We rent cleaning machines to shopping malls and want to add a driverless floor scrubber-dryer to the fleet.
It will wash hard floors while shoppers and night staff are about, and comes back to our workshop only for larger repairs.

1. Volume is 300 machines a year. Factory cost is to stay under €15,000 each, and tooling under €100,000 in all.
2. The maker is a sheet-metal and welding shop with its own plastics moulding. It can't mould metal inserts or inner supports into hollow parts.
3. Scrub a path at least 650 mm wide in one pass, and pick the water up again, in turns as well.
4. Drive at 0.9 m/s or more. With a full tank, climb a 1:12 ramp and keep scrubbing across its foot and crest.
5. Carry 70 litres of clean water.
6. Run 4.5 hours on a charge at an average draw of 1,100 W, from a 25.6 V supply that suits our chargers.
7. Pass a 1,100 mm doorway. Length at most 1,650 mm, height at most 1,450 mm, dry mass at most 250 kg.
8. Stop before it touches a person standing in its way, on a wet floor with friction 0.3. Stop short of stairs too.
9. One person must be able to push it aside with a flat battery.
10. Cleaners change brushes and squeegee blades, and cut the main power, without tools. A squeegee that hooks on a shop fitting must come off rather than break.
11. Dirty water drains by the machine's own hose into a floor drain 500 mm behind it. The dirty tank needs an opening of at least 200 mm for rinsing.
12. Dripping wash water and detergent must not reach the power electrics.

**Design reasoning**

## What a full machine on a wet ramp asks

At the limits the machine weighs 250 + 70 = 320 kg. On a 1:12 ramp, with 2% rolling resistance, it needs 320 × 9.81 × (0.083 + 0.02) ≈ 323 N. On 254 mm wheels that is 323 × 0.127 / 2 ≈ 20.5 Nm at each of two wheels.

The charge must hold 1,100 × 4.5 = 4,950 Wh.

## Where wheels, brushes and water go

| Question | Chosen | Loser, and why |
|---|---|---|
| Drive and steering | Two driven rear wheels, two castors | One driven, steered front wheel needs 41 Nm, a steering axis and its own motor |
| Scrubbing | Two 355 mm discs side by side | One 650 mm disc with a 25 mm skirt round it can't clear both the castors' sweep and the wheel motors |
| Clean water | A horseshoe tank round the battery | A box over the battery lifts the water's middle from about 570 to 725 mm |
| Battery | Lithium iron phosphate, 250 Ah, 55 kg | Lead-acid at about 35 Wh/kg weighs 141 kg and breaks the mass limit |
| Tanks | Rotational moulding | Blow moulds this large would take too much of the tooling sum |

The dirty-water tank lies over the brush deck and reaches back above the clean tank. The horseshoe costs space: the well above the battery stays mostly empty.

## Driving, stopping and pushing

Each wheel has a 300 W, 2,000 rpm motor with a 25:1 gearbox: 1.43 × 25 × 0.85 ≈ 30 Nm at 80 rpm, or 1.06 m/s. The ramp leaves about 9.5 Nm a wheel, or 150 N in all, for squeegee drag. At friction 0.3 the wheels slip sooner: with deck and squeegee on the floor, half of the other 278 kg grips with 278 × 9.81 × 0.5 × 0.3 ≈ 409 N, which leaves 86 N.

The axle runs in two 6005 bearings in a housing bolted to the 5 mm rail. The wheel load acts outside the rail and bends its flat plate sideways, so a 30 × 20 × 3 tube ties the rails' feet together under the axles.

With half the weight on braked wheels, a floor of friction 0.3 gives about 1.5 m/s². With 0.15 s to react, the robot stops in 1.06 × 0.15 + 1.06² / (2 × 1.5) ≈ 0.53 m. The front scanner's field therefore reaches 700 mm ahead. Down a 1:12 ramp only 0.65 m/s² is left and the stop takes 1.02 m. Braking nose-down may leave just 40% of the weight on those wheels, and so 0.36 m/s², so the computer slows it to 0.5 m/s before the crest and holds it to that: 0.5 × 0.15 + 0.5² / (2 × 0.36) ≈ 0.42 m. At a creep the field shrinks to 120 mm. From 0.3 m/s the stop down a ramp would take 0.17 m, so the creep is 0.2 m/s: 0.2 × 0.15 + 0.2² / (2 × 0.36) ≈ 0.09 m. The front drop sensors see the floor more than 600 mm ahead of the castors.

Spring brakes hold the machine without power. One lever under the left grip opens both: its cable's wire pulls one release fork and its sheath pushes the other.

## A deck that follows the ramp

The castors touch 368 mm ahead of the brushes and the drive wheels 375 mm behind. Crossing a 1:12 crest lifts the floor under the deck by 368 × 375 / 743 × 0.083 ≈ 15 mm. Four 220 mm links keep the deck level, and a 30 mm slot at the actuator's rod lets it float 18 mm up and 38 down.

The deck weighs about 29 kg. With the links fully raised, the deck's lever is 216 mm and the actuator's 92, so lifting takes 285 × 216 / 92 ≈ 670 N of the actuator's 1,500 N.

With friction 0.4 and half the deck's weight on each disc, a brush needs about 142 × 0.4 × 0.135 ≈ 8 Nm. Its gearmotor gives 18.

Magnets hold the brushes and pins drive them. With the deck 80 mm up, a 60 mm high brush is pulled down and slid out under the skirt.

## A squeegee that swings, rolls and lets go

The blades are about 914 mm wide, which covers the deck's 842. The arm swings 30° each way so that they trail in turns, and two springs centre it when lifted. The carrier rolls 3° on two spherical bearings, which keeps both tips down.

Behind the axle, at the squeegee's trail wheels, the ramp moves the floor by about 420 × 0.083 ≈ 35 mm. They float 40 up and 38 down, but hang 3 mm clear until the blades bend, so the crest takes all 38. Fully raised, where the actuator's lever is shortest, lifting takes at most about 128 N × 245 / 112 ≈ 280 N of 500.

Two hand knobs sit in carrier slots that are open to the rear, so a hooked squeegee can pull off. Thumb screws hold the blades.

## Water in, water out

The clean tank's flanks hold about 16 litres each and its stern about 40. Its two skins would bulge, and the moulder can't join them inside, so ten turned ties are spin-welded in from the battery well. The fittings for M6 and M8 screws have the same tapered heads.

The blower draws 14 kPa, so the dirty tank has 8 mm walls and a keel under its floor. The keel falls to the drain. A float shuts the suction at about 230 × 420 × 625 mm ≈ 60 litres, plus about 4 in the keel.

## Dry power in a wet bay

At their ratings the wheels draw 24 A, brushes and blower 54 and the logic 8: 86 A in 35 mm² leads. The motors' 78 A pass a slow 125 A fuse, the logic's 8 a 10 A one. Fuse, contactor and drivers sit on the bulkhead's rear face under a sealed cover. Cables to the rear leave by notches in its foot, which also drain it.

Wheel, actuator and valve cables run in two trunks through floor grommets. Leads to the front shell have 650 mm loops, so that it can stand ahead of the bumper while it is plugged in. The two-pole isolator's knob stands through the left door.

## How 300 a year are made

| Pieces | Material | Process |
|---|---|---|
| Floor plate, rails, beams, lugs | S235, 4 and 5 mm | Laser, bend, weld, powder coat; tabs in slots locate the plates |
| Lift links, console stand | S355 | Laser |
| Deck, squeegee beam | Stainless 304 | Laser, roll, weld |
| Tanks | HDPE, 6 and 8 mm | Rotational moulding; round edges, separate fittings |
| Shell, cap, doors, sills, bumper | ABS, 3 mm | Thermoforming and routing; the pans have 5° draft |
| Axles | C45 | Turned, key seats milled |
| Housings, brush hubs | Aluminium 6061 | Turned |
| Blades | Natural rubber, 3 mm | Cut flat |
| Sensor bezel | PA12 | Powder printing, no tool |

Motors, actuators, wheels, castors, battery, blower, scanners, valves and hoses are bought.

## Building and opening it up

The chassis is welded and coated, then gets its drives and castors, lift, squeegee yoke, drive wheels and finished deck. Battery and clean tank go in from above, followed by bulkhead, side frames and bumper. The dirty tank, console and squeegee come next; shell, sills and doors close it. Fuses are changed through a hatch in the splash cover. Changing the battery means taking off the shell and dirty tank, so it is workshop work.

## Check against the brief

| Need | Verdict |
|---|---|
| 1 Volume, cost, tooling | Processes suit 300 a year; not costed, which must be done before release; the 250 Ah pack adds to the bill, and the flank scanners will too. Rotational moulds, formed covers and a drive without a steering axis serve the cost |
| 2 Moulding limit | Met: ties and inserts are welded in |
| 3 Path, pick-up | Width met: 715 mm over both discs. The 5 mm between them relies on splaying bristles; that and the pick-up are to be tested |
| 4 Speed, ramp | Speed met on the level by calculation: 1.06 m/s; missed at 0.5 down a ramp and 0.2 in doorways, which the buyer must decide on. Climb: 20.5 of 30 Nm, but wet grip isn't shown until the squeegee's drag is measured. The deck's float covers foot and crest; the squeegee's has nothing to spare, so its actuator needs a longer stroke, then a ramp test |
| 5 Water | Not shown: about 70 litres by estimate, but the filler's bore ends some 50 mm below the roof and traps air there. A vent at the top must be added; then a fill test is needed |
| 6 Run time | Met when new: 250 × 25.6 / 1,100 = 5.8 h. Aged to 80% of its capacity, the pack gives 250 × 0.8 × 25.6 / 1,100 = 4.65 h, only 3% over, so a discharge test must set when it is replaced. The buyer's chargers aren't known yet: their voltage and current must suit the pack and its 30 A port. A 200 Ah pack would run as long only when new, with a margin of 3%, and fall short as it ages. The case may be no higher than 270 mm, as the drain hose runs less than 40 mm above it |
| 7 Size, mass | Size met: 964 mm wide over the wall rollers, 1,493 long, 1,304 high. Mass not shown: 242 kg estimated, only 3% under the limit, to be weighed: 238 for the pieces and about 4 for leads and hoses. The pack is held to 55 kg, or 6,400 / 55 ≈ 116 Wh/kg, which is usual for its kind and leaves 8 kg for the flank scanners and errors of the estimate; one of 69 kg would bring the machine to 256 |
| 8 Stopping | Not met beside the flanks, which aren't scanned. Ahead, 0.53 m on the level and 0.42 m down a ramp at 0.5 m/s, against a 0.7 m field; only the computer holds that 0.5, so the safety relay must watch it too; to be tested, stairs too |
| 9 Pushing | Brakes open without power, but the deck may be stuck down: 320 × 9.81 × 0.02 ≈ 63 N to roll, plus 285 × 0.4 ≈ 114 N for the brushes. Squeegee and gearmotor drag must be added; push force to be tested |
| 10 No tools | Met for brushes, blades and isolator; the hand-tight knobs' grip must be worked out and pull-off tested |
| 11 Drain, rinsing | Met: about 700 mm behind the squeegee; 230 mm opening |
| 12 Wet electrics | To be tested |

Of these weak spots the first three stay open, as the buyer has yet to answer on the second and third, and a setting cures the fourth:

- The flanks between bumper and wheels aren't scanned. With the wheels at 0.3 m/s in a turn on the spot, the nose, 1.05 m ahead of the axle, would swing at 0.3 × 1.05 / 0.31 ≈ 1 m/s. So in any turn the computer lets the wheels' speeds differ by 0.18 m/s at most, which holds the nose's swing to 0.18 × 1.05 / 0.62 ≈ 0.3 m/s. Each flank still needs a safety scanner of its own.
- The fast field is 1,100 mm wide, so doorways are passed at a creep of 0.2 m/s.
- At an estimated 1.2 to 2.8 litres a minute a whole fill would last 25 to 58 minutes. The water valve shuts sooner, once the dirty tank holds 200 × 420 × 625 mm and the keel's 4 litres, or about 56 in all. So the robot must drain and refill after 20 to 47 minutes, several times in one charge.
- The dirty tank shuts off before a whole fill has come back. People could slip on what stays behind, so the control board shuts the water valve when the tank's level sender reads 200 mm, 30 mm before the float closes. That leaves room for 30 × 420 × 625 mm ≈ 8 litres, more than is then still on the floor.

The model that follows doesn't have the flank scanners. Their places beside the deck and their fields are still to be worked out, and so is a larger safety relay, as all twelve channels of this one are taken. I hold back the release for them, the costing and the changes that the table asks for.

design.py (build123d, millimetres) builds the pieces and their assembly, and ends with product, the parts list, where each made piece names the folder of its shop programs. Its other words: bodies: what moves as one, the first standing still; joins: how the copies of a body hold; joints: a tree, each at 0 in the pose drawn; stops: copies that meet at the end of a range; loops: pins that close a linkage; couples: gears, screws, belts and cables; rolls: how it runs on the floor; springs: their two ends; cables: drawn only; order: each copy with the way it comes from, and how far; show: about six seconds of the product at work; along: threaded on before the wire is fixed; carries: the load of its use; yearly: how many are made in a year; spec: the ratings, loads, sizes and flows of such a product; drives: what moves each axis; tools: tool points with their payload; harnesses: wires and cables with their ends, holds and runs, cut to length. Part 1 of 5:

FILE: design.py
"""Driverless floor scrubber-dryer. x runs across, y from the nose to the rear, z up; it drives toward -y."""
import math
from contextlib import contextmanager
from functools import cache

from build123d import *
from build123d.topology import two_d as kernel


SIDES = (-1, 1)
X, Y, Z = Vector(1, 0, 0), Vector(0, 1, 0), Vector(0, 0, 1)
CUT = Mode.SUBTRACT

# ---------------------------------------------------------------- sizes of the skin
HEIGHT = 1304
SHELL_HALF, TANK_HALF, LEAN = 352, 345, 2.5  # half widths at the shell's foot; the flanks lean in by LEAN degrees
SHELL_FOOT, CAP_SEAM, SEAM_GAP = 272, 1175, 3
SHELL_REAR, HEAD_Y = 620, 330
WAIST, SHOULDER_TOP, SHOULDER_FULL = 710, 1242, 5
COVER_WALL, TANK_WALL, VACUUM_WALL = 3, 6, 8
LEDGE_Z, LEDGE_SWEEP = 410, 150
BROW_Z, BROW_DIP = 1106, 54
FLANK_DRAFT = 1.6
# z, half width, front, fullness
NOSE = [(240, 278, 41, 4.6), (455, 278, 41, 4.6), (675, 273, 43, 4.8), (755, 270, 51, 4.7), (830, 263, 76, 4.5), (910, 253, 108, 4.2),
        (1000, 240, 136, 3.9), (1075, 226, 154, 3.6), (1200, 200, 195, 3.2), (1400, 60, 300, 3)]
HEAD = [(900, 238, 130, 3.3), (1110, 238, 130, 3.3), (1175, 231, 138, 3.2), (1240, 212, 162, 3), (1320, 172, 212, 2.8), (1400, 130, 260, 2.8)]
# z, y of the crease between flank and shoulder, bevel of the shoulder, fullness of the barrel
SHOULDER = [(240, 168, 1, 3.7), (430, 168, 1, 3.6), (600, 176, 0.25, 2.6), (740, 188, 0.25, 2.3), (880, 222, 0.4, 2.1), (1000, 262, 0.6, 2),
            (1090, 345, 1.1, 2), (1175, 470, 1.8, 2), (1260, 560, 2, 2)]
# y, z, corner radius: the shell's rear edge seen from the side
SHELL_EDGE = [(285, SHELL_FOOT, 0), (285, 830, 700), (325, 1020, 150), (SHELL_REAR, 1125, 30), (SHELL_REAR, CAP_SEAM, 0)]
# y, narrowing, top of the recovery tank
BACK = [(200, 0, 1235), (620, 0, 1235), (800, 0, 1248), (930, 0, 1244), (1030, 1, 1216), (1110, 6, 1172), (1180, 24, 1124), (1260, 70, 1060)]
# The solution tank's flanks flare over the wheel and tuck in at the top
FLARE, FLARE_Y, FLARE_Z, TUCK, TUCK_Z = 15, (854, 896), (330, 490), 7, (900, 1070)
STERN_Y, STERN_LEAN, STERN_ROUND = 1284, 3, 110
FLOOR, TANK_SEAT, TANK_FOOT, TANK_EDGE = 320, 712, 248, 14
# y, z, corner radius: the tanks seen from the side
RECOVERY_SIDE = [(288, TANK_SEAT, 16), (718, TANK_SEAT, 16), (753, 1033, 170), (1110, 1033, 100), (1170, 1046, 16), (1170, 1320, 16),
                 (623, 1320, 16), (623, 1123, 33), (328, 1018, 147), (288, 830, 697)]
SOLUTION_SIDE = [(678, FLOOR, 18), (868, FLOOR, 10), (868, 215, 16), (902, 215, 16), (935, 285, 70), (1075, 285, 70), (1110, TANK_FOOT, 30),
                 (1400, TANK_FOOT, 16), (1400, 1030, 16), (756, 1030, 167)]
WELL_HALF, WELL_Y, WELL_ROUND = 266, 1164, 25  # the battery well
# The keel stiffens the recovery tank's floor against the blower's 14 kPa, and falls to the drain: y, z from the side and x, z from the front
KEEL_SIDE, KEEL_FRONT = [(318, 668), (510, 638), (687, 638), (694, 760), (313, 760)], [(-20, 625), (150, 625), (160, 770), (-30, 770)]
KEEL_ROOT, LAND_ROOT = 10, 4
# Ties hold the solution tank's two skins together against the water: z, then each y in the flanks or x in the stern
FLANK_TIES, STERN_TIES = {"Low": (500, (850, 1040)), "High": (710, (970,))}, {"Low": (440, (-95, 95)), "High": (700, (-95, 20))}
# Ties and threaded fittings are spin-welded, in place of kiss-offs and moulded-in inserts: a tapered head is pressed into a countersink, which gives
# the weld its pressure and its depth
TIE_D, WELD_TAPER = 25, 4

# ---------------------------------------------------------------- fittings in the skin: x, z
STEM_D, STEM_HOLE = 18, 18.5
LOW_SONAR, PORT_SENSOR, SMALL_LENS = (0, 336), (-110, 552), (0, 912)
FLANK_SONARS = [(s * 293, 702) for s in SIDES]
MICROPHONES, MICROPHONE_HOLE = [(s * 131, 795) for s in SIDES], 6
RING_Z, RING_D = 675, 72
DISH_X, DISH_Z, DISH_SIZE, DISH_SLANT = 194, 364, (84, 38), 9
GRILLE_X, GRILLE_Z, GRILLE_SIZE, GRILLE_ROUND = 156, 672, (122, 90), 6.5
GRILLE_RADIUS, GRILLE_SLANT, GRILLE_PITCH, GRILLE_HOLE, GRILLE_T = 420, 9, 8, 5, 1
WINDOW_Z, WINDOW_SIZE, WINDOW_ROUND = 1077, (112, 28), 10
SHELL_SCREWS = [(268, 350), (268, 795)]  # y, z
GLUE_GAP = 0.1
CAP_SEAL_D, TANK_SEAL_D, TANK_SEAL_WALL, TANK_SEAL_FOOT = 4, 20, 1.5, 850  # a sponge cord and a hollow bulb keep wash water out of the seams
BUFFERS, VENT = [(1120, 284), (1205, 325)], (850, 953)  # y, z on the solution tank's flanks
PANEL_DEPTH, PANEL_DRAFT, PANEL_EDGE, RIM_GAP = 16, 5, 7, 0.3
DOOR = [(288, 323, 14), (675, 323, 14), (717, 709, 14), (288, 709, 14)]  # y, z, corner radius
DOOR_SCREWS = [(y, z) for y in (312, 648) for z in (380, 660)]
SCOOP_Y, SCOOP_Z, SCOOP_WIDTH, SCOOP_DEPTH, SCOOP_EDGE = 520, 452, 225, 10, 6
FINGER_SLOT = (150, 14, (SCOOP_Y - 5, SCOOP_Z - 16))  # length, width, middle
SILL = [(304, 142, 12), (385, 142, 14), (440, 198, 20), (865, 198, 12), (865, 318, 12), (288, 318, 12), (288, 246, 12), (304, 238, 5)]
SILL_SCREWS = [(440, 264), (730, 264), (828, 264)]
SILL_X = 328
BUMPER_PLAN = [(0, -22, 2400), (342, -8, 186), (353, 340, 0)]  # x, y, corner radius of one half
BUMPER_LOW, BUMPER_TOP, BUMPER_END, EDGE_Z, EDGE_SIZE = 126, 236, 300, 176, (18, 36)
EDGE_RAIL = [(0, 7), (1, 7), (1, 8.5), (2.5, 8.5)]  # out, up: half of the rail under the safety edge
SCANNER_NOTCH = (140, 224)  # width, z of its floor

# ---------------------------------------------------------------- chassis
PLATE, LUG, STRIP, BEND, FOAM = 4, 5, 2, 5, 4
UNDER = FLOOR - PLATE
RAIL_X, CHASSIS_END = 251, 1140
BEAM_Y, BEAM_Z, CARRIER_Z = (170, 295), 160, 200
CASTOR_X, CASTOR_Y, CASTOR_TRAIL, CASTOR_D = 190, 232, 35, 125
CASTOR_HOLES = [(a * 40, b * 30) for a in SIDES for b in SIDES]
LEG_FEET = [(s * 300, 780) for s in SIDES]
SHELF_FEET = [(s * 130, 1210) for s in SIDES]
SEAT_FEET = [(s * 280, y) for s in SIDES for y in (370, 590)]
FRAME_FEET = [(s * 295, y) for s in SIDES for y in (400, 560)]
FRAME_Y, FRAME_T = (292, 668), 3
BULKHEAD_Y, BULKHEAD_T = 240, 2
BULKHEAD_FEET = [(x, 215) for x in (-220, -110, 110, 220)]
STAYS = [(s * 200, 750) for s in SIDES]  # x, z
CROSS_Y, CROSS_TUBE, RAIL_FOOT = 409, (30, 20, 3), 42
TAB, TAB_PLAY = (30, 2.5), 0.25  # each upright plate stands in slots of the plate that it is welded to
# The front drop sensors see the floor 620 ahead of the castors, the rear ones 160 behind the axle; all four look outside the tyres' track
DROP_AT, DROP_TOE, DROP_FOLD, DROP_TILT, DROP_SCREWS = (170, 24), 28, (15, 146), 15, [(s * 18, 0) for s in SIDES]
DROPS = [Pos(s * DROP_AT[0], DROP_AT[1]) * Rot(0, 0, s * DROP_TOE) for s in SIDES]
EAR_SPAN, EAR_FOLD, EAR_TILT = (1152, 1188), (305, 205), 65  # the rear beam's ears carry the rear ones
WELD_NUTS, CLINCH_NUTS = {6: (11, 5, 8), 8: (14, 6.5, 10.5)}, {4: (7.9, 5.4), 5: (8.7, 6.4)}  # DIN 929: across flats, height, hole; body, hole
SCANNER_Y, SCANNER_Z, SCANNER_T = 45, 206, 3
SCANNER_FEET = [(-42, 25), (42, 25), (0, 92)]
SCANNER_HOLES = [(a * 20, b * 20) for a in SIDES for b in SIDES]
STERN_SCANNER_AT = (-65, 1222)  # off the middle, so that nothing straight astern stays in the suction hose's shadow
STERN_SCANNER = Pos(*STERN_SCANNER_AT, TANK_FOOT - PLATE) * Rot(180, 0, 0) * Pos(0, -SCANNER_Y, SCANNER_T - SCANNER_Z)

# ---------------------------------------------------------------- drive wheels; lengths run outward from the rail's inner face
WHEEL_D, WHEEL_W, TRACK, AXLE_Y = 254, 70, 620, 1010
AXLE_Z = WHEEL_D / 2
SHAFT, SEAT_D, COLLAR_D = 20, 25, 30
KEY_W, KEY_L, KEY_DEPTH, KEYWAY_TO = 6, 25, 3.5, 12.8  # DIN 6885 key
BEARING_D, BEARING_W, BEARINGS_AT = 47, 12, (1, 25)  # 6005
HUB_AT, HUB_L = 47, 36
KEYS_AT = (-27, 64)
AXLE_THREAD = (16, 2, 86, 108)  # diameter, pitch, from, to
HOUSING_PCD, HOUSING_SPIGOT, HOUSING_FLANGE, FACE_GAP = 90, 60, 15, 1  # spigot and collar end FACE_GAP short of the gearbox
TRACTION_RATIO, BRUSH_RATIO = 25, 12
# A lever under the left grip opens both brakes without power: its cable's wire pulls one release fork and its sheath pushes the other
FORK_AT, FORK_T, FORK_ARM = -188, 4, 63
RELEASE_X, RELEASE_PIVOT, RELEASE_NIPPLE, RELEASE_MOUTH, RELEASE_TURN, PINCH_SCREW, BOWDEN_D = 188, (0, -30), (25, -42), -62, 18, (0, -23, 4.5), 5

# ---------------------------------------------------------------- brush deck and its lift
DECK_Y, DECK_TOP, DECK_T, DECK_END, DECK_R = 635, 112, 3, 215, 198
DECK_SCREW_Z, SKIRT_TOP = 57, 85
SKIRT_R, SKIRT_FLOAT, SKIRT_NUT = DECK_R + 0.5, 22, (8, 9)  # the skirts ride up in the rim's slots as the bristles bend and wear
BRUSH_X, BRUSH_D, BRUSH_TOP, BRUSH_PCD, MOTOR_PCD = 180, 355, 60, 80, 100
DRIVE_PIN, MAGNET, JET_D = (8, 20), (15, 5), 3.5
LINK, LINK_RISE, DECK_LIFT, LINK_PIVOT = 220, 52, 80, (345, 212)
LINK_DROP = math.degrees(math.asin(DECK_LIFT / 2 / LINK))
TUBE_AT, TUBE_D, EAR = 122, 25, 56
# A side knock on the deck goes through the lower links, which a web joins into one frame, into lugs that are braced in pairs
LOWER_LINK, WEB_SPAN, WEB_T, BRACE_H, BRACE_OFF = (40, 8), (10, 182), 3, 85, 14
LUG_X, LINK_X, FORK_X, END_PLAY = 80, 86.5, 10.8, 0.5
ROD_D, ROD_HOLE, BUSH_D, PIN_HOLE = 11.95, 12.3, 14, 10.3
ACTUATOR, FLOAT = 245, 30  # pin to pin, and the slot at its rod
DECK_TRAVEL, SQUEEGEE_TRAVEL = 60, 40  # the actuators' strokes between their end switches
SPRAY_X, SPRAY_Y, SPRAY_Z, SPRAY_D, SPRAY_WALL, SPRAY_BEND, SPRAY_INLET = 130, 725, 165, 12, 1.5, 30, 70

# ---------------------------------------------------------------- squeegee
SQUEEGEE_HALF, SQUEEGEE_TOP, WALL_T, BLADE_T, BAND_T, BLADE_SCREW_Z = 458, 80, 5, 3, 1.5, 52
REAR_ARC, FRONT_ARC = (1100, 1410), (1900, 1355)  # radius and apex y of the faces that the blades lie on
BLADE_SCREWS = (-415, -250, -85, 85, 250, 415)
ROLLERS, ROLLER_D, ROLLER_T, ROLLER_RISE = [(s * 432, 1312) for s in SIDES], 100, 23, 7
TRAIL_WHEELS, TRAIL_D, BLADE_SET = [(s * 230, 1430) for s in SIDES], 50, 3  # the blades bend over by BLADE_SET until the wheels carry
TRAIL_Z = TRAIL_D / 2 + BLADE_SET
KNOBS = [(s * 100, 1376) for s in SIDES]
SUCTION_Y, HOSE_BORE = 1380, 38
YOKE_PIVOT, YOKE_Z, LEVER, KINGPIN_Y = (1105, 125), 94, (-35, 125), 1115
SQUEEGEE_TILT, SWING, ARM_HALF, ARM_T = 12, 30, 30, 8
STOP_D, STOP_PIN, STOP_L = 20, 14, 16
# The squeegee's carrier rolls on two spherical bearings over the arm, so that both tips lie on the floor. The rear one sits on a spacer, the front one
# between two nuts that set the blades' pitch, 2 degrees each way
ROLL_YS, ROLL, ROLL_SPACER, ROLL_BOLT, CARRIER_T, JOGGLE = (1195, 1285), 3, 12, (10, 45), 6, (1344, 30)
BALL_D, BALL_W, BALL_SEAT, RACE_CHAMFER = 16, 9, 19, 0.3  # ISO 12240-1 GE10
# Each race is pressed into an M7 seat, and a ring punch stakes the carrier over its chamfers from both faces
RACE_BORE, STAKE_D = BALL_SEAT - 0.02, 20.5
ROLL_Z = SQUEEGEE_TOP + ARM_T + ROLL_SPACER + BALL_W / 2
SPRING_POSTS, SPRING_Z, HOOK_GROOVE = [(s * 32, ROLL_YS[1]) for s in SIDES], 66, 9  # two springs centre the lifted squeegee
SPRING_WIRE, SPRING_D, SPRING_COILS, SPRING_FREE = 2.8, 23, 33, 133  # 63 N at rest and 125 N at the swing's stop
KINGPIN_D, KINGPIN_COLLAR, BOSS_D, BOSS_BORE, BUSH_LIP = 20, (30, 3), 34, 23, 1.5

# ---------------------------------------------------------------- water, air and supply
LID_Y, LID_HOLE, LID_SEAT, LID_D, LID_T, NECK_D = 830, 250, 1259, 280, 8, 340
BLOWER_AT, BLOWER_PCD, STANDPIPE_D, STANDPIPE_TOP = (-140, 605), 170, 50, 985
BLOWER_TURN, EXHAUST_D, EXHAUST_OUT, CATCH_HOLE, CATCH_DROP = -30, 40, 145, 6, 14
OUTLET, SENDERS, BOSS_HOLE, BOSS_FLANGE, SENDER_HEAD = (205, 1215), [(-205, 1215), (215, 440)], 32, 4, 10
FEED_Z, G_HALF = 212, (20.955, 1.814)  # G1/2
INLET_Z, DRAIN, SLEEVE_D, FILLER, SIGHT = 1090, (110, 673), 50, (-120, 950), (-175, 285)
CLIP_Z, INSERT_HOLE, PIPE_WALL = 880, 18, 3
DRAIN_STANDOFF, DRAIN_BEND, DRAIN_CREST, DRAIN_END, TAIL_CLIP, TAIL_SLANT = 90, 80, 1030, 470, (205, 600), 12  # the drain hose, stowed in a loop
SIGHT_STANDOFF, SIGHT_L = 62, 760
CONSOLE_Z, CONSOLE_SIZE, HANDLE_Z, HANDLE_D, HANDLE_L = 1215, (300, 170, 75), 1252, 25, 670
CONSOLE_SCREWS = [(a * 126, b * 61) for a in SIDES for b in SIDES]
STAND_SCREWS = [(s * 68, z) for s in SIDES for z in (880, 995)]
POST, POST_X, POST_FOOT, POST_L, POST_SCREW = (20, 30, 2), 40, 200, 920, 16  # two posts lead the handlebar's load down to the chassis
SCREEN_AT, SCREEN_CUT, BUTTONS, BUTTON_HOLE = (-28, 0), (156, 100), [(92, 42), (92, 0), (92, -42)], 22.5
CHARGE_AT, CONSOLE_ENTRY = (72, 1075), (-45, 1160)
BATTERY, BATTERY_Y, STRAP_X = (480, 320, 270), 935, 120
STRAP_FEET = [(s * STRAP_X, BATTERY_Y + e * (BATTERY[1] / 2 + 20)) for s in SIDES for e in SIDES]
BATTERY_STOPS, BATTERY_STOP = (BATTERY[0] / 2 + 1, (BATTERY_Y - 80, BATTERY_Y + 80)), (50, 30)  # x of the inner faces and each y; length, height
# on the bulkhead: face (-1 front, 1 back), x, z, width, height, depth
UNITS = {"Traction driver": (1, 0, 465, 180, 90, 45), "Cleaning driver": (1, 0, 595, 180, 90, 45), "Main fuse": (1, 215, 615, 84, 34, 45),
         "Contactor": (1, 190, 527, 60, 64, 45), "Minus bar": (1, 215, 430, 84, 30, 30),
         "Computer": (-1, 0, 790, 200, 120, 55), "Safety relay": (-1, -205, 530, 45, 100, 80)}
# terminal studs on each unit's face: size, places
STUDS = {"Traction driver": (6, [(-70, 22), (-70, -22)]), "Cleaning driver": (6, [(-70, 22), (-70, -22)]), "Main fuse": (8, [(-25, 0), (25, 0)]),
         "Contactor": (8, [(0, 18), (0, -18)]), "Minus bar": (8, [(-28, 0), (0, 0), (28, 0)])}
# sockets of the units: unit, plug, x and z from the unit's middle, the way that it faces
SOCKETS = {"motor 1": ("Traction driver", "MR60", -55, -25, Y), "motor 2": ("Traction driver", "MR60", 35, -25, Y),
           "encoder 1": ("Traction driver", "Micro-Fit 2x2", -72, 5, Y), "encoder 2": ("Traction driver", "Micro-Fit 2x2", 12, 5, Y),
           "traction bus": ("Traction driver", "JST XH 5", -50, 32, Y), "cleaning bus": ("Cleaning driver", "JST XH 5", -72, -5, Y),
           "speed": ("Traction driver", "JST XH 4", -90, 10, -X),
           "brush 1": ("Cleaning driver", "XT60", -22, -22, Y), "brush 2": ("Cleaning driver", "XT60", 22, -22, Y), "blower": ("Cleaning driver", "XT60", -35, 25, Y),
           "supply": ("Computer", "Micro-Fit 2x2", 20, -60, -Z), "audio": ("Computer", "JST XH 4", -40, -60, -Z), "network": ("Computer", "RJ45", 100, -25, X),
           "depth": ("Computer", "USB-A", 50, 60, Z), "camera": ("Computer", "USB-A", -50, 60, Z)}
PACK_SOCKET, PACK_PORT = (200, -BATTERY[1] / 2 - 25, 230), (45, 100, BATTERY[2] + 12)  # the mouths of the main socket and the charge port
BOARD_AT, BOARD_SIZE, BOARD_T, STANDOFF = (0, 540), (180, 130), 1.6, 10
BOARD_HOLES = [(a, b * 60) for a in (-85, 0, 85) for b in SIDES]
# the board's connectors: family, place, turn, nets from pin 1 on
BOARD_PLUGS = {"J1": ("VH", 78, 42, 270, "+BAT GND +24V_SAFE GND"),
               "J2": ("Micro-Fit", 18, 52, 0, "+24V_PC GND CANH CANL"),
               "J3": ("XH", -62, 50, 0, "CANH CANL GND +24V_AUX ENABLE"),
               "J4": ("Micro-Fit", -60, -48, 0, "SQUEEGEE_A SQUEEGEE_B +3V3 SQUEEGEE_POS GND +5V GND LEVEL_SOLUTION BRAKE GND"),
               "J5": ("Micro-Fit", 49, -48, 0, "DECK_A DECK_B +3V3 DECK_POS GND +24V_AUX VALVE - BRAKE GND"),
               "J6": ("Micro-Fit", -78, 22, 90, "+24V_AUX GND CANH CANL KEY_FEED KEY RESET S11 S12 S21 S22 KEY RELEASE -"),
               "J7": ("Micro-Fit", -78, -20, 90, "+24V_AUX GND S11 S12 S21 S22 EDGE_A EDGE_B SAFE_FEED +24V_SAFE ENABLE RESET FEEDBACK FIELD_A FIELD_B DROP_RIGHT DROP_LEFT -"),
               "J8": ("XH", 78, 16, 270, "LEVEL_RECOVERY GND +24V_AUX FEEDBACK"),
               "J9": ("XH", 80, -25, 270, "+5V SONAR GND - -"),
               "J10": ("XH", -32, -50, 0, "+24V_AUX GND FIELD_A FIELD_B EDGE_A EDGE_B +24V_AUX GND DROP_RIGHT"),
               "J11": ("XH", 16, -50, 0, "+24V_AUX GND DROP_LEFT")}
GROMMETS, FLOOR_GROMMETS, GROMMET_HOLE = [(-150, 390), (150, 390), (-150, 615), (131, 610), (-245, 640), (150, 710)], [(s * 38, 700) for s in SIDES], 40
FLOOR_SLOT, SMALL_GROMMET, SMALL_GROMMET_HOLE = 110, (-205, 187), 18
# The splash cover shuts fuse, contactor, bus bar and drivers off from the wet bay. It is sealed to the bulkhead and stands on the floor plate,
# where the cables leave by notches (x, width) that also drain it. The fuses are changed through a hatch.
SPLASH_SIDES, SPLASH_TOP, SPLASH_DEPTH, SPLASH_FLANGE, SPLASH_SEAL = (-191, 281), 662, 116, 20, 2
SPLASH_NOTCHES, NOTCH_H, HATCH_AT, HATCH = [(-106, 24), (-47, 44), (54, 30), (106, 24), (240, 44)], 28, (194, 594), (120, 80, 20)
SPLASH_SCREWS = [*((x, SPLASH_TOP + 12) for x in (-115, 45, 205)), *((x + s * 12, z) for s, x in zip(SIDES, SPLASH_SIDES) for z in (380, 610))]
ISOLATOR_AT, ISOLATOR_SIZE, ISOLATOR_SCREWS, ISOLATOR_KNOB, ISOLATOR_HOLE = (425, 555), (76, 60, 50), [(s * 31, 0) for s in SIDES], 50, 54  # y, z in the left door
CAMERA_Y = 150
# cable ties: the copy, the middle of the bundle, the way that it runs
TIES = {"stern": ("Rail-1", (-248, 1090, 196), -Y), "arch": ("Rail-1", (-248, 985, 196), -Y), "stand": ("Console stand-1", (-64, 1232, 1090), Z),
        "mast": ("Bulkhead-1", (50, 237, 985), Z), "sonar loop": ("Bulkhead-1", (255, 237, 720), Z), "speaker loop": ("Bulkhead-1", (-125, 237, 700), -X),
        "camera loop": ("Bulkhead-1", (-140, 237, 830), -Z), "carrier middle": ("Bumper carrier-1", (-55, 110, 205), Y),
        **{f"riser {k}": ("Bulkhead-1", (205, 236, z), Z) for k, z in enumerate((385, 470, 579, 700), 1)},
        "gallows": ("Gallows-1", (-21, 398, 430), Z), "battery": ("Floor plate-1", (240, 380, 330), -Y),
        **{f"shelf {k}": ("Rear beam-1", (x, 1160, 241), -X) for k, x in enumerate((195, 80, -35, -150), 1)},
        **{f"flank {k}": ("Rail-1", (-246, y, z), -Y) for k, (y, z) in enumerate(((1060, 270), (950, 301), (820, 301), (680, 290), (540, 280), (400, 280), (260, 280)), 1)}}
for k, s in enumerate(SIDES, 1):
    TIES |= {f"carrier {k}": ("Bumper carrier-1", (s * 110, 152, 205), X),
             f"rail {k}": (f"Rail-{k}", (s * 248, 895, 285), -Y), f"brush {k}": ("Floor plate-1", (s * 106, 380, 325), Y),
             f"under {k}": (f"Actuator hanger-{k}", (s * 22, 835, 295), -Y), f"over {k}": ("Floor plate-1", (s * 44, 595, 327), -Y),
             f"middle {k}": ("Floor plate-1", (s * 50, 505, 327), -Y), f"strip {k}": ("Floor plate-1", (s * 50, 435, 327), -Y),
             **{f"frame {name} {k}": (f"Side frame-{k}", (s * 305 - 2, y, 554), -Y) for name, y in (("rear", 590), ("middle", 480), ("front", 370))}}


# ---------------------------------------------------------------- features
def sin(degrees):
    return math.sin(math.radians(degrees))


def cos(degrees):
    return math.cos(math.radians(degrees))


def tan(degrees):
    return math.tan(math.radians(degrees))


def at(point, z=Z, x=None):
    """A place whose z, and x if given, point those ways."""
    z = Vector(z).normalized()
    x = Vector(x) if x is not None else Y if abs(z.X) > 0.7 else X
    return Location(Plane(Vector(point), x - z * x.dot(z), z))


def spot(place, *point):
    """Where a point of a piece lies once the piece is placed."""
    return (place * Pos(*point)).position


def circle_of(diameter, count, first=45):
    return [(diameter / 2 * cos(first + k * 360 / count), diameter / 2 * sin(first + k * 360 / count)) for k in range(count)]


def outline(corners):
    """A face from corners (u, v) or (u, v, radius)."""
    face = Face(Wire.make_polygon([c[:2] for c in corners]))
    for c in corners:
        if len(c) > 2 and c[2]:
            face = face.fillet_2d(c[2], [min(face.vertices(), key=lambda v: math.hypot(v.X - c[0], v.Y - c[1]))])
    return face if face.normal_at().Z > 0 else -face


def symmetric(half):
    return [*half, *((-c[0], *c[1:]) for c in half[::-1] if c[0])]


def oblong(width, height, radius=0, centre=(0, 0)):
    return [(centre[0] + a * width / 2, centre[1] + b * height / 2, radius) for a, b in ((-1, -1), (1, -1), (1, 1), (-1, 1))]


def slab(corners, start, end, plane=Plane.XY, mode=Mode.ADD):
    """Extrudes an outline from start to end above a plane."""
    face = outline(corners) if isinstance(corners, list) else corners
    extrude(plane.offset(start) * face, amount=end - start, dir=plane.z_dir, mode=mode)


def rounds(diameter, centres, start, end, plane=Plane.XY, mode=Mode.ADD):
    """Extrudes circles from start to end above a plane."""
    add([plane * Solid.make_cylinder(diameter / 2, end - start, Plane((u, v, start))) for u, v in centres], mode=mode)


def holes(diameter, centres, start=-2000, end=2000, plane=Plane.XY):
    rounds(diameter, centres, start, end, plane, CUT)


def drilled(*sets, depth=8):
    """Holes through a wall, square to it: (diameter, places), ..."""
    add([place * Solid.make_cylinder(d / 2, 2 * depth, Plane((0, 0, -depth))) for d, places in sets for place in places], mode=CUT)


def weld_seats(*sets):
    """Countersunk holes through a tank's wall: (diameter, places), ..."""
    add([place * revolved((0, -12), (d, -12), (d, -WELD_TAPER), (d + 4 * WELD_TAPER, WELD_TAPER), (0, WELD_TAPER)) for d, places in sets for place in places], mode=CUT)


def turned(profile, place=Location(), mode=Mode.ADD):
    """Revolves a half section of (diameter, z) or (diameter, z, radius) about z."""
    revolve(place * (Plane.XZ * outline([(c[0] / 2, *c[1:]) for c in profile])), Axis.Z.located(place), mode=mode)


def ring(bore, outside, start, end, place=Location()):
    turned([(bore, start), (outside, start), (outside, end), (bore, end)], place)


def hexagon(across_flats):
    return circle_of(across_flats / cos(30), 6, 0)


def slot(length, width, centre=(0, 0)):
    with BuildSketch() as sketch, Locations(centre):
        SlotOverall(length, width)
    return sketch.sketch


def folded(line, thickness, radius):
    """The section of a bent sheet that lies to the left of a line of corners, with that inside radius."""
    points = [Vector(p) for p in line]
    ways = [(b - a).normalized() for a, b in zip(points, points[1:])]
    near, far = [], []
    for p, a, b in zip(points, [ways[0], *ways], [*ways, ways[-1]]):
        turn = a.cross(b).Z
        q = p + Z.cross(a + b) * (thickness / (1 + a.dot(b)))
        near.append((p.X, p.Y, (radius + thickness * (turn > 0)) * (abs(turn) > 1e-6)))
        far.append((q.X, q.Y, (radius + thickness * (turn < 0)) * (abs(turn) > 1e-6)))
    return near + far[::-1]


def rolled(radius, thickness, half_angle, tail):
    """The section of a strip rolled about the origin, its middle on +v, with a straight tail at each end."""
    with BuildSketch() as sketch:
        with BuildLine():
            tips = []
            for r in (radius, radius + thickness):
                u, v = r * sin(half_angle), r * cos(half_angle)
                ThreePointArc((-u, v), (0, r), (u, v))
                tips.append([(u, v), (u + tail * cos(half_angle), v - tail * sin(half_angle))])
            for s in SIDES:
                Polyline([(s * u, v) for u, v in tips[0] + tips[1][::-1]])
        make_face()
    return sketch.sketch


def piped(points, radius, outside, bore):
    """Sweeps a tube along straights with bends of that radius."""
    with BuildLine() as path:
        FilletPolyline(points, radius=radius)
    with BuildSketch(Plane(at(points[0], Vector(points[1]) - Vector(points[0])))) as section:
        Circle(outside / 2)
        Circle(bore / 2, mode=CUT)
    sweep(section.sketch, path.wire())


def corded(points, diameter, mode=Mode.ADD):
    """Lofts a round cord through a row of points."""
    across, sections = None, []
    for before, point, after in zip([points[0], *points], points, [*points[1:], points[-1]]):
        plane = Plane(at(point, Vector(after) - Vector(before), across))
        across = plane.x_dir
        sections.append(Face(Wire.make_circle(diameter / 2, plane)))
    loft(sections, ruled=True, mode=mode)


def key_seat(z, width=KEY_W):
    """The pocket for a key in a shaft along z, on its +x side."""
    slab(slot(KEY_L, width), SHAFT / 2 - KEY_DEPTH, SHAFT, Plane((0, 0, z), Z, X), CUT)


def keyway(start, end):
    slab([(0, -KEY_W / 2), (KEYWAY_TO, -KEY_W / 2), (KEYWAY_TO, KEY_W / 2), (0, KEY_W / 2)], start, end, mode=CUT)


def tie_slots(piece, plane, start, end, place=Location()):
    """A pair of slots, with a bridge between them, under each cable tie on that piece."""
    for on, point, along in TIES.values():
        if on == piece:
            middle, ahead = (plane.to_local_coords(spot(place.inverse(), Vector(point) + along * k)) for k in (0, 1))
            turn = Pos(middle.X, middle.Y) * Rot(0, 0, math.degrees(math.atan2(ahead.Y - middle.Y, ahead.X - middle.X)))
            slab(Sketch([turn * slot(12, 5, (0, s * 5.5)).face() for s in SIDES]), start, end, plane, CUT)


ORIGIN = [(0, 0)]
ACROSS = Plane.YZ  # u is y, v is z, heights are x
FACING = Plane.XZ  # u is x, v is z, heights are -y


# ---------------------------------------------------------------- lofting the skin
def row_at(rows, at):
    """The sizes between two rows, on a smooth curve that never overshoots them."""
    at = min(max(at, rows[0][0]), rows[-1][0])
    k = max(i for i in range(len(rows) - 1) if rows[i][0] <= at)
    a, b = rows[k], rows[k + 1]
    h = b[0] - a[0]
    t = (at - a[0]) / h

    def slope(i, c):
        p, q = ((rows[j + 1][c] - rows[j][c]) / (rows[j + 1][0] - rows[j][0]) for j in (max(i - 1, 0), min(i, len(rows) - 2)))
        return 2 * p * q / (p + q) if p * q > 0 else 0

    return [a[c] + (b[c] - a[c]) * t * t * (3 - 2 * t) + h * t * (1 - t) * ((1 - t) * slope(k, c) - t * slope(k + 1, c)) for c in range(1, len(a))]


def ease(v, a, b):
    t = min(max((v - a) / (b - a), 0), 1)
    return t * t * (3 - 2 * t)


def trimmed(a, b, blend):
    """What two bodies share, with a round edge. A body is given by how far a point lies outside it."""
    return max(a, b) + max(blend - abs(a - b), 0) ** 3 / (6 * blend * blend)


def joined(a, b, blend):
    """Two bodies as one, with a fillet between them."""
    return -trimmed(-a, -b, blend)


def oval(u, v, half_u, half_v, full):
    size = (abs(u / half_u) ** full + abs(v / half_v) ** full) ** (1 / full)
    return math.hypot(u, v) * (1 - 1 / size) if size > 1e-6 else -min(half_u, half_v)


def corner(u, v, radius):
    return math.hypot(max(u + radius, 0), max(v + radius, 0)) + min(max(u, v) + radius, 0) - radius


def flank_at(z, half=TANK_HALF):
    return half - (z - SHELL_FOOT) * tan(LEAN)


def stern_y(z):
    return STERN_Y - (z - SHELL_FOOT) * tan(STERN_LEAN)


@cache
def nose_rows(z):
    return row_at(NOSE, z), row_at(HEAD, z), row_at(SHOULDER, z)


def front_form(x, y, z):
    """The silver front: a barrel bevelled along a U, the raised nose in it with a scoop under the camera, and the head with its brow."""
    (half, front, full), (head_half, head_front, head_full), (crease, bevel, barrel_full) = nose_rows(z)
    flank = flank_at(z, SHELL_HALF)
    across = flank + oval(x, max(z - WAIST, 0), flank, SHOULDER_TOP - WAIST, SHOULDER_FULL)
    barrel = oval(max(across, abs(x)), min(y - HEAD_Y, 0), flank, HEAD_Y, barrel_full) - (y - crease - 150) * tan(FLANK_DRAFT) * ease(y, 0, 200)
    frame = trimmed(barrel, (bevel * barrel - corner(y - crease, LEDGE_Z - z, LEDGE_SWEEP)) / math.hypot(1, bevel), 14 + 8 * ease(z, 480, 650) + 24 * ease(z, 900, 1120))
    scoop = 22 * ease(z, 960, 1070) * ease(abs(x), 78, 52)
    nose = trimmed(oval(x, y - HEAD_Y, half, HEAD_Y - front, full) + scoop, z - CAP_SEAM, 20)
    brow = BROW_Z - BROW_DIP * ease(abs(x), 145, 55)
    head = oval(x, y - HEAD_Y, head_half, HEAD_Y - head_front, head_full)
    head = trimmed(trimmed(head, 0.8 * (brow - z) + 0.6 * head, 16), z - HEIGHT + (x * x + (y - HEAD_Y) ** 2) / 1900, 60)
    return joined(frame, joined(nose, head, 12), 13 + 30 * ease(z, 950, 1120))


def recovery_form(x, y, z):
    narrowing, top = row_at(BACK, y)
    return oval(x, max(z - WAIST, 0), flank_at(z) - narrowing, top - WAIST, SHOULDER_FULL)


def solution_form(x, y, z):
    flare, tuck = FLARE * (1 - ease(z, *FLARE_Z)) * ease(y, *FLARE_Y), TUCK * (max(z - TUCK_Z[0], 0) / (TUCK_Z[1] - TUCK_Z[0])) ** 2
    return corner(abs(x) - flank_at(z) + tuck - flare, y - stern_y(z), STERN_ROUND)


@cache
def skin_point(form, start, way):
    """Where a line from inside leaves the form, and the normal there."""
    way = tuple(Vector(way).normalized())
    near, far = 0, 900
    for _ in range(26):
        mid = (near + far) / 2
        x, y, z = (s + mid * w for s, w in zip(start, way))
        near, far = (mid, far) if form(x, y, z) < 0 else (near, mid)
    normal = Vector(form(x + 1, y, z) - form(x - 1, y, z), form(x, y + 1, z) - form(x, y - 1, z), form(x, y, z + 1) - form(x, y, z - 1))
    return Vector(x, y, z), normal.normalized()


def stations(*runs, mirrored=False):
    """start, step, end, step, end, ...: the places of a loft's sections, with gently changing steps."""
    out = [runs[0]]
    for a, step, b in zip(runs[::2], runs[1::2], runs[2::2]):
        count = max(round((b - a) / step), 1)
        out += [a + (b - a) * k / count for k in range(1, count + 1)]
    if mirrored:
        out = [-v for v in out[:0:-1]] + out
    for _ in range(4):
        out = [out[0], *((a + 2 * b + c) / 4 for a, b, c in zip(out, out[1:], out[2:])), out[-1]]
    return out


def lofted(form, line, turns, sections, wall, rows=1, columns=1):
    """The smooth surface through sections of the form, a wall inside it, in so many patches."""
    grid = kernel.TColgp_HArray2OfPnt(1, len(sections), 1, len(turns))
    for i, at in enumerate(sections, 1):
        for j, turn in enumerate(turns, 1):
            point, normal = skin_point(form, *line(turn, at))
            grid.SetValue(i, j, (point - normal * wall).to_pnt())
    surface = kernel.GeomAPI_PointsToBSplineSurface()
    surface.Interpolate(grid)
    patches = []
    for i in range(rows):
        for j in range(columns):
            patch = surface.Surface().Copy()
            patch.Segment(i / rows, (i + 1) / rows, j / columns, (j + 1) / columns)
            patches.append(Face(kernel.BRepBuilderAPI_MakeFace(patch, 1e-7).Face()))
    return Shell(patches) if len(patches) > 1 else patches[0]


def parted(block, skin, inside):
    """A block split by a skin; the part nearest to the point inside comes first."""
    return sorted(block.solid().split(skin, Keep.ALL), key=lambda s: not s.is_inside(inside))


def cover(block, skin, inside):
    """What lies of a block between a skin and the same skin a cover's wall further in."""
    return parted(parted(block, skin(0), inside)[0], skin(COVER_WALL), inside)[1]


def hollow(outside, room):
    """A closed body with a room inside it."""
    body = Solid(outside.shell())
    kernel.BRep_Builder().Add(body.wrapped, Solid(room.shell()).shell().wrapped.Reversed())
    return body


def side_block(corners, inset=0):
    """A side view (y, z, radius), extruded across the robot."""
    with BuildPart() as block:
        with BuildSketch(Plane.YZ):
            add(outline(corners))
            if inset:
                offset(amount=-inset)
        extrude(amount=450, both=True)
    return block.part


def fan(turn, y, z, reach, way):
    """A line from the middle plane: it turns through a right angle, then slides along the flank to y = reach."""
    swing = max(min(turn, 90), -90)
    return (0, y + (reach - y) * (abs(turn) - abs(swing)) / 45, z), (sin(swing), way * cos(swing), 0)


def shell_line(turn, z):
    return fan(turn, row_at(SHOULDER, z)[0] * 0.7 + 220, z, SHELL_REAR + 60, -1)


def cap_line(turn, lean):
    return (0, 420 + 2.7 * lean, 1070), (sin(turn), cos(turn) * sin(lean - 14), cos(turn) * cos(lean - 14))


def recovery_line(turn, y):
    return (0, y, 900), (sin(turn), 0, cos(turn))


@cache
def shell_skin(wall):
    return lofted(front_form, shell_line, stations(0, 1.7, 46, 1.3, 72, 2.5, 90, 9, 135, mirrored=True),
                  stations(SHELL_FOOT - 30, 22, 370, 8, 490, 16, 600, 36, 960, 16, 1000, 5, 1130, 15, CAP_SEAM + 24), wall, 11, 13)


@cache
def cap_skin(wall):
    return lofted(front_form, cap_line, stations(0, 5, 30, 2, 75, mirrored=True), stations(-58, 2.8, 58), wall, 5, 7)


@cache
def recovery_skin(wall):
    return lofted(recovery_form, recovery_line, stations(0, 6, 126, mirrored=True), stations(220, 90, 940, 35, 1250), wall)


@cache
def solution_skin(wall):
    """Flat flanks and stern, with smooth patches for the flare, the tuck and the round corners."""
    def row(z, swell):
        y, r, out = stern_y(z) - wall, STERN_ROUND - wall, flank_at(z) + swell - wall
        x, (a, b) = out - max(swell, 0), (v + wall / 4 for v in FLARE_Y)
        half = [[(x, SHELL_REAR), (x, a)], [(x, a), (x, (2 * a + b) / 3), (out, (a + 2 * b) / 3), (out, b)], [(out, b), (out, y - r)], [(out, y - r), (out, y), (out - r, y)]]
        return [*([(s * u, v, z) for u, v in run] for s in SIDES for run in half), [(s * (out - r), y, z) for s in SIDES]]

    (low, high), (waist, top) = FLARE_Z, TUCK_Z
    bands = [[(AXLE_Z, FLARE), (low, FLARE)], [(low, FLARE), ((2 * low + high) / 3, FLARE), ((low + 2 * high) / 3, 0), (high, 0)], [(high, 0), (waist, 0)],
             [(waist, 0), ((waist + top) / 2, 0), (top, -TUCK)]]
    nets = [net for band in bands for net in zip(*(row(*level) for level in band))]
    patches = [Face.make_bezier_surface(net, [[1, cos(45), 1]] * len(net) if len(net[0]) == 3 else None) for net in nets]
    return Shell([Face(patch.outer_wire()) if patch.is_planar else patch for patch in patches]).clean()


# ---------------------------------------------------------------- places on the skin
def on_nose(x, z):
    return at(*skin_point(front_form, (x, HEAD_Y, z), (0, -1, 0)))


def on_flank(form, side, y, z):
    return at(*skin_point(form, (0, y, z), (side, 0, 0)))


def on_stern(x, z):
    return at((x, stern_y(z), z), (0, cos(STERN_LEAN), sin(STERN_LEAN)), -X)


def square_on_nose(x, z):
    """Looking straight ahead from the skin; x points away from the middle."""
    return at(on_nose(x, z).position, -Y, X * (-1 if x < 0 else 1))


def on_stand(x, z):
    """A point of the stern in the console stand's own plane."""
    return -x, (z - CONSOLE_Z) / cos(STERN_LEAN)


SHELL_FIXINGS = [on_flank(front_form, s, y, z) for s in SIDES for y, z in SHELL_SCREWS]
CAP_FIXINGS = [at(*skin_point(front_form, (0, HEAD_Y, CAP_SEAM + SEAM_GAP / 2), way), Z) for way in ((0, -1, 0), (-1, 0, 0), (1, 0, 0))]
BUFFER_PLACES = [on_flank(solution_form, s, y, z) for s in SIDES for y, z in BUFFERS]
VENT_PLACES = [on_flank(solution_form, s, *VENT) for s in SIDES]
CLIP_PLACES = [on_stern(DRAIN[0], CLIP_Z), on_stern(*TAIL_CLIP) * Rot(0, 0, TAIL_SLANT), on_stern(SIGHT[0], CLIP_Z)]
BLOWER_FEET = [(BLOWER_AT[0] + u, BLOWER_AT[1] + v) for u, v in circle_of(BLOWER_PCD, 3, 90 + BLOWER_TURN)]
SOLUTION_M8 = [*(at((*p, FLOOR), -Z) for p in LEG_FEET), *(at((*p, TANK_FOOT), -Z) for p in SHELF_FEET), *(on_stern(*p) for p in STAND_SCREWS)]
SOLUTION_M6 = BUFFER_PLACES + CLIP_PLACES
RECOVERY_M8 = [at((*p, TANK_SEAT), -Z) for p in SEAT_FEET]
RECOVERY_M6 = [*(at((*p, TANK_SEAT), -Z) for p in BLOWER_FEET), *(at((x, RECOVERY_SIDE[0][0], z), -Y) for x, z in STAYS)]
DOOR_PLANE = Plane((flank_at(0) - PANEL_DEPTH, 0, 0), Y, (cos(LEAN), 0, sin(LEAN)))


# ---------------------------------------------------------------- shell, cap and their fittings
def shell_openings():
    """What is routed out of the nose, seen from the front."""
    return [outline(oblong(*WINDOW_SIZE, WINDOW_ROUND, (0, WINDOW_Z))), Face(Wire.make_circle(RING_D / 2, Plane((0, RING_Z)))),
            *(outline(oblong(*GRILLE_SIZE, GRILLE_ROUND, (s * GRILLE_X, GRILLE_Z))) for s in SIDES),
            *(slot(*DISH_SIZE, (s * DISH_X, DISH_Z)).face() for s in SIDES)]


SHELL_HOLES = [(STEM_HOLE, [on_nose(*p) for p in (LOW_SONAR, PORT_SENSOR, SMALL_LENS, *FLANK_SONARS)]),
               (MICROPHONE_HOLE, [on_nose(*p) for p in MICROPHONES]), (5.5, SHELL_FIXINGS)]


def make_front_shell():
    with BuildPart() as shell:
        add(cover(side_block([(-50, SHELL_FOOT), *SHELL_EDGE, (-50, CAP_SEAM)]), shell_skin, (0, 200, WAIST)))
        slab(Sketch(shell_openings()), -200, 20, FACING, CUT)
        drilled(*SHELL_HOLES)
    return shell.part


def make_top_cap():
    with BuildPart() as cap:
        add(cover(side_block([(100, CAP_SEAM + SEAM_GAP), (SHELL_REAR, CAP_SEAM + SEAM_GAP), (SHELL_REAR, 1400), (100, 1400)]), cap_skin, (0, HEAD_Y, 1200)))
    return cap.part


def seam_block(hole, bevel):
    """Bonded inside the skin beside the cap's seam, which lies at x = 0"""
    with BuildPart() as block:
        slab([(-12, 0), (12, 0), (9, -20, 5), (-9, -20, 5)], 0, 14, ACROSS)
        if bevel:
            split(bisect_by=Plane.XY.rotated((0, bevel, 0)), keep=Keep.BOTTOM)
        holes(hole, [(0, -12)], plane=ACROSS)
    return block.part


def make_shell_block():
    return seam_block(4.6, 0)


def make_cap_block():
    return seam_block(3.3, 2)


def make_cap_seal():
    """Lies in the seam between shell and cap, just under the skin."""
    skin = [skin_point(front_form, *shell_line(turn, CAP_SEAM + SEAM_GAP / 2)) for turn in range(-114, 115, 3)]
    with BuildPart() as seal:
        corded([p - Vector(n.X, n.Y) * (CAP_SEAL_D / 2 / (1 - n.Z ** 2)) for p, n in skin if p.Y < SHELL_REAR - TANK_SEAL_D / 2], CAP_SEAL_D)
    return seal.part


def make_tank_seal():
    """Bonded under the rear edges of shell and cap; it presses on the recovery tank's rim."""
    side = outline([(0, TANK_SEAL_FOOT), *SHELL_EDGE, (0, CAP_SEAM)])
    edge = Wire(side.edges().filter_by(lambda e: min(v.X for v in e.vertices()) > 0))
    flank = sorted((p for p in edge.positions([k / 40 for k in range(41)]) if TANK_SEAL_FOOT < p.Y < CAP_SEAM - 10), key=lambda p: p.Y)
    lines = [*(((0, p.X - 3, p.Y + 1), (1, 0, 0)) for p in flank), *(recovery_line(turn, SHELL_REAR - 1.5) for turn in range(44, -1, -4))]
    half = [tuple(p - n * (COVER_WALL + TANK_SEAL_D / 2 - 0.5)) for p, n in (skin_point(front_form, *line) for line in lines)]
    with BuildPart() as seal:
        corded(symmetric(half), TANK_SEAL_D)
        corded(symmetric(half), TANK_SEAL_D - 2 * TANK_SEAL_WALL, CUT)
    return seal.part


def make_camera_window():
    with BuildPart() as pane:
        slab(oblong(WINDOW_SIZE[0] - 2 * GLUE_GAP, WINDOW_SIZE[1] - 2 * GLUE_GAP, WINDOW_ROUND - GLUE_GAP), -COVER_WALL, 0)
    return pane.part


def make_ring_bezel():
    rim = RING_D - 2 * GLUE_GAP
    with BuildPart() as bezel:
        turned([(rim, 0.5), (rim - 5, 0.5), (42, -14), (STEM_HOLE, -14), (STEM_HOLE, -14 - COVER_WALL), (44, -14 - COVER_WALL), (rim, -6)])
    return bezel.part


DISH_DEPTH, MOULD_DRAFT = 8, 0.6
DISH_GAP = 0.2  # takes the glue and the paint of both dish and shell


def dish_body():
    length, width = (v - 2 * DISH_GAP for v in DISH_SIZE)
    with BuildPart() as body:
        slab(slot(length, width), -COVER_WALL, 0)
        loft([Pos(0, 0, -COVER_WALL) * slot(length, width), Pos(0, 0, -DISH_DEPTH - COVER_WALL) * slot(38, 30)])
    return body.part


def make_sonar_dish():
    with BuildPart() as dish:
        add(dish_body())
        loft([slot(DISH_SIZE[0] - 4, DISH_SIZE[1] - 4), Pos(0, 0, -DISH_DEPTH) * slot(34, 25)], mode=CUT)
        holes(STEM_HOLE, ORIGIN)
    return dish.part


GRILLE_PLACE = Rot(0, GRILLE_SLANT, 0) * Pos(0, 0, -GRILLE_RADIUS - 1.5)
SPEAKER_DEPTH, SPEAKER_HOLES = 32, circle_of(88, 4)


def make_speaker_grille():
    width, height = GRILLE_SIZE[0] - 3, GRILLE_SIZE[1] - 5
    with BuildPart() as grille:
        slab(rolled(GRILLE_RADIUS, GRILLE_T, math.degrees((width / 2 - 3) / GRILLE_RADIUS), 3), -height / 2, height / 2, FACING)
        drilled((GRILLE_HOLE, [Rot(0, math.degrees((i - 6.5) * GRILLE_PITCH / GRILLE_RADIUS), 0) * Pos(0, (j - 4.5) * GRILLE_PITCH, GRILLE_RADIUS)
                               for i in range(14) for j in range(10)]))
    return grille.part


def speaker_body():
    with BuildPart() as body:
        extrude(Pos(0, 0, 5) * outline(oblong(*(v - GLUE_GAP for v in GRILLE_SIZE), GRILLE_ROUND)), -SPEAKER_DEPTH - 5, taper=MOULD_DRAFT)
    return body.part


def make_speaker_frame():
    with BuildPart() as frame:
        add(speaker_body())
        rounds(2 * GRILLE_RADIUS, ORIGIN, -60, 60, Plane(GRILLE_PLACE * FACING.location), Mode.INTERSECT)
        extrude(Pos(0, 0, 5) * outline(oblong(*(v - 8 for v in GRILLE_SIZE), 3)), -SPEAKER_DEPTH - 1, taper=MOULD_DRAFT, mode=CUT)
        for u, v in SPEAKER_HOLES:
            turned([(0, 1), (9, 1), (8.4, 10), (0, 10)], Pos(u, v, -SPEAKER_DEPTH))
            turned([(0, 0), (3.2, 0), (3.5, 10), (0, 10)], Pos(u, v, -SPEAKER_DEPTH), CUT)
        turned([(0, -SPEAKER_DEPTH), (66, -SPEAKER_DEPTH), (70, 0), (0, 0)], mode=CUT)
    return frame.part

# ---------------------------------------------------------------- doors, sills, bumper, console cover
def pan(corners, depth, wall, edge=PANEL_EDGE, skirt=0):
    """A drafted pan's solid on z = 0, a wall inside its skin; skirt carries it on below."""
    with BuildPart() as body:
        with BuildSketch(Plane.XY.offset(-skirt)):
            add(outline(corners))
            if wall or skirt:
                offset(amount=skirt * tan(PANEL_DRAFT) - wall / cos(PANEL_DRAFT))
        extrude(amount=depth + skirt - wall, taper=PANEL_DRAFT)
        fillet(body.faces().sort_by(Axis.Z)[-1].edges(), edge - wall)
    return body.part


def door_body(wall, skirt=0):
    with BuildPart() as scoop:
        with Locations(Pos(SCOOP_Y, SCOOP_Z, PANEL_DEPTH - SCOOP_DEPTH - 3) * Rot(-6, 0, 0) * Pos(0, -100, 50)):
            Box(SCOOP_WIDTH + 2 * wall, 200 + 2 * wall, 100 + 2 * wall)
        fillet(scoop.edges(), 32 + wall)
    with BuildPart() as body:
        add(pan(DOOR, PANEL_DEPTH, wall, skirt=skirt))
        add(scoop.part, mode=CUT)
        fillet(body.edges(Select.NEW), SCOOP_EDGE - wall)
    return body.part


@cache
def door_panel():
    with BuildPart() as door:
        add(door_body(0))
        add(door_body(COVER_WALL, 1), mode=CUT)
        split(bisect_by=Plane.XY.offset(RIM_GAP))
        holes(5.5, DOOR_SCREWS)
        slab(slot(*FINGER_SLOT), 0, 2 * PANEL_DEPTH, mode=CUT)
    return door.part


def make_left_door():
    """The isolator's knob stands through it"""
    with BuildPart() as door:
        add(door_panel())
        holes(ISOLATOR_HOLE, [ISOLATOR_AT])
    return door.part


@cache
def make_left_sill():
    with BuildPart() as sill:
        add(pan(SILL, PANEL_DEPTH, 0))
        add(pan(SILL, PANEL_DEPTH, COVER_WALL, skirt=1), mode=CUT)
        split(bisect_by=Plane.XY.offset(RIM_GAP))
        holes(5.5, SILL_SCREWS)
    return sill.part


def other_hand(piece):
    with BuildPart() as twin:
        mirror(piece, about=Plane.YZ)
    return twin.part


def make_right_door():
    return other_hand(door_panel())


def make_right_sill():
    return other_hand(make_left_sill())


def tube(outside, bore, length):
    with BuildPart() as piece:
        ring(bore, outside, 0, length)
    return piece.part


def make_panel_boss():
    return tube(16, 6, PANEL_DEPTH - COVER_WALL)


def make_console_boss():
    return tube(12, 6, CONSOLE_SIZE[2] - COVER_WALL)


def console_body(wall, skirt=0):
    return pan(oblong(*CONSOLE_SIZE[:2], 24), CONSOLE_SIZE[2], wall, 10, skirt)


def screen_opening():
    return outline(oblong(*SCREEN_CUT, 5, SCREEN_AT))


def make_console_cover():
    with BuildPart() as hood:
        add(console_body(0))
        add(console_body(COVER_WALL, 1), mode=CUT)
        slab(screen_opening(), 0, 100, mode=CUT)
        holes(BUTTON_HOLE, BUTTONS)
        split(bisect_by=Plane.XY.offset(RIM_GAP))
        holes(5.5, CONSOLE_SCREWS)
    return hood.part


@cache
def bumper_line():
    """The bumper's outermost line, from its left end round the nose."""
    plan = outline(symmetric(BUMPER_PLAN))
    return Wire(plan.edges().sort_by(Axis.Y)[:-1])


def bumper_section():
    """The plane across the bumper at its left end: u outward, v up."""
    way = (Vector(BUMPER_PLAN[1][:2]) - Vector(BUMPER_PLAN[2][:2])).normalized()
    return Plane(BUMPER_PLAN[2][:2], Z.cross(way), way)


def on_bumper(share):
    point, way = bumper_line() @ share, (bumper_line() % share).cross(Z)
    return at(point + Z * EDGE_Z, way * math.copysign(1, way.dot(point - Y * BUMPER_END)), Z)


BUMPER_PROFILE, BUMPER_ROUND = [(-26, BUMPER_LOW - 12), (0, 150), (0, 208), (-44, BUMPER_TOP + 12)], 20
BUMPER_FIXINGS = [on_bumper(share) for share in (0.08, 0.41, 0.59, 0.92)]


def make_bumper_cover():
    with BuildPart() as bumper:
        sweep(bumper_section() * outline(folded(BUMPER_PROFILE, COVER_WALL, BUMPER_ROUND)), bumper_line())
        slab([(-100, BUMPER_LOW), (BUMPER_END, BUMPER_LOW), (BUMPER_END, BUMPER_TOP), (-100, BUMPER_TOP)], -400, 400, ACROSS, Mode.INTERSECT)
        slab(scanner_notch(), -100, 100, FACING, CUT)
        drilled((5.5, BUMPER_FIXINGS), (10, [EDGE_LEAD]))
    return bumper.part


def scanner_notch():
    return outline(oblong(SCANNER_NOTCH[0], 40, 8, (0, SCANNER_NOTCH[1] + 20)))


EDGE_LEAD = on_bumper(0.45)


def along_bumper(half):
    """Sweeps a section, given by its upper half, round the bumper."""
    sweep(bumper_section() * outline([(c[0], EDGE_Z + s * c[1], *c[2:]) for s in SIDES for c in half[::s]]), bumper_line())


def make_edge_rail():
    with BuildPart() as rail:
        along_bumper(EDGE_RAIL)
        split(bisect_by=FACING.offset(10 - BUMPER_END))
        drilled((5.5, BUMPER_FIXINGS), (10, [EDGE_LEAD]))
    return rail.part


def make_safety_edge():
    depth, half = EDGE_SIZE[0], EDGE_SIZE[1] / 2
    with BuildPart() as edge:
        along_bumper([(depth, half - 4, 10), (0, half), *EDGE_RAIL, (EDGE_RAIL[-1][0], 6), (6, 6)])
        split(bisect_by=FACING.offset(6 - BUMPER_END))
    return edge.part


# ---------------------------------------------------------------- tanks
def keel(wall):
    with BuildPart() as body:
        add(side_block(KEEL_SIDE, wall))
        with BuildSketch(FACING):
            add(outline(KEEL_FRONT))
            if wall:
                offset(amount=-wall)
        extrude(amount=-WELL_Y, mode=Mode.INTERSECT)
        fillet(body.edges(), TANK_EDGE - wall)
    return body.part


@cache
def recovery_body(wall):
    land, crown = NECK_D + 20 - 2 * wall * tan(35), LID_SEAT - NECK_FLANGE - wall  # the flat that the lid's neck is welded to
    with BuildPart() as body:
        add(parted(side_block(RECOVERY_SIDE, wall), recovery_skin(wall), (0, 500, 900))[0])
        fillet(body.faces().filter_by(GeomType.BSPLINE).edges(), TANK_EDGE - wall)
        add(keel(wall))
        fillet(body.edges(Select.NEW), KEEL_ROOT + wall)
        turned([(0, crown), (land, crown, TANK_EDGE - wall), (land + 80 * tan(20), crown - 40), (0, crown - 40)], Pos(0, LID_Y))
        fillet(body.edges(Select.NEW), LAND_ROOT + wall)
    return body.part


@cache
def solution_body(wall):
    def in_well(p):
        return abs(corner(abs(p.X) - WELL_HALF, p.Y - WELL_Y, WELL_ROUND) - wall) < 0.01

    block, skin = side_block(SOLUTION_SIDE, wall), solution_skin(wall)
    with BuildPart() as body:
        add(parted(block, skin, (0, 1000, 600))[0])
        slab(oblong(2 * (WELL_HALF + wall), 2 * (WELL_Y + wall), WELL_ROUND + wall), 0, HEIGHT, mode=CUT)
        rim = [e for e in body.edges() if in_well(e @ 0.5) and (e.length < 600 or (e @ 0.5).Y < AXLE_Y)]
        outer = [e for e in body.edges() if max(skin.distance_to(e @ 0.5), block.shell().distance_to(e @ 0.5)) < 0.01]
        fillet(outer + rim, TANK_EDGE - wall)
    return body.part


SUMP_FOOT, SUMP_TOP = KEEL_SIDE[2:4]
SUMP_LEAN = (SUMP_TOP[0] - SUMP_FOOT[0]) / (SUMP_TOP[1] - SUMP_FOOT[1])
DRAIN_START = SUMP_FOOT[0] + SUMP_LEAN * (DRAIN[1] - SUMP_FOOT[1])


def on_drain(y):
    """The drain leaves the keel's low end square to its wall, and so falls toward the stern."""
    return at((DRAIN[0], y, DRAIN[1] - SUMP_LEAN * (y - DRAIN_START)), (0, 1, -SUMP_LEAN), -X)


DRAIN_MOUTH = on_drain(stern_y(on_drain(STERN_Y).position.Z))
DRAIN_LEAN = STERN_LEAN + math.degrees(math.atan(SUMP_LEAN))
INLET_SEAL, DRAIN_SPIGOT, SPIGOT_FREE = at((0, RECOVERY_SIDE[4][0], INLET_Z), Y), on_drain(DRAIN_START), 10  # the hose ends SPIGOT_FREE short of the tank
RECOVERY_HOLES = [(STANDPIPE_D, [at((*BLOWER_AT, TANK_SEAT), -Z)]), (BOSS_HOLE, [at((*SENDERS[1], TANK_SEAT), -Z)]),
                  (HOSE_BORE + 6, [INLET_SEAL]), (HOSE_BORE, [DRAIN_SPIGOT])]
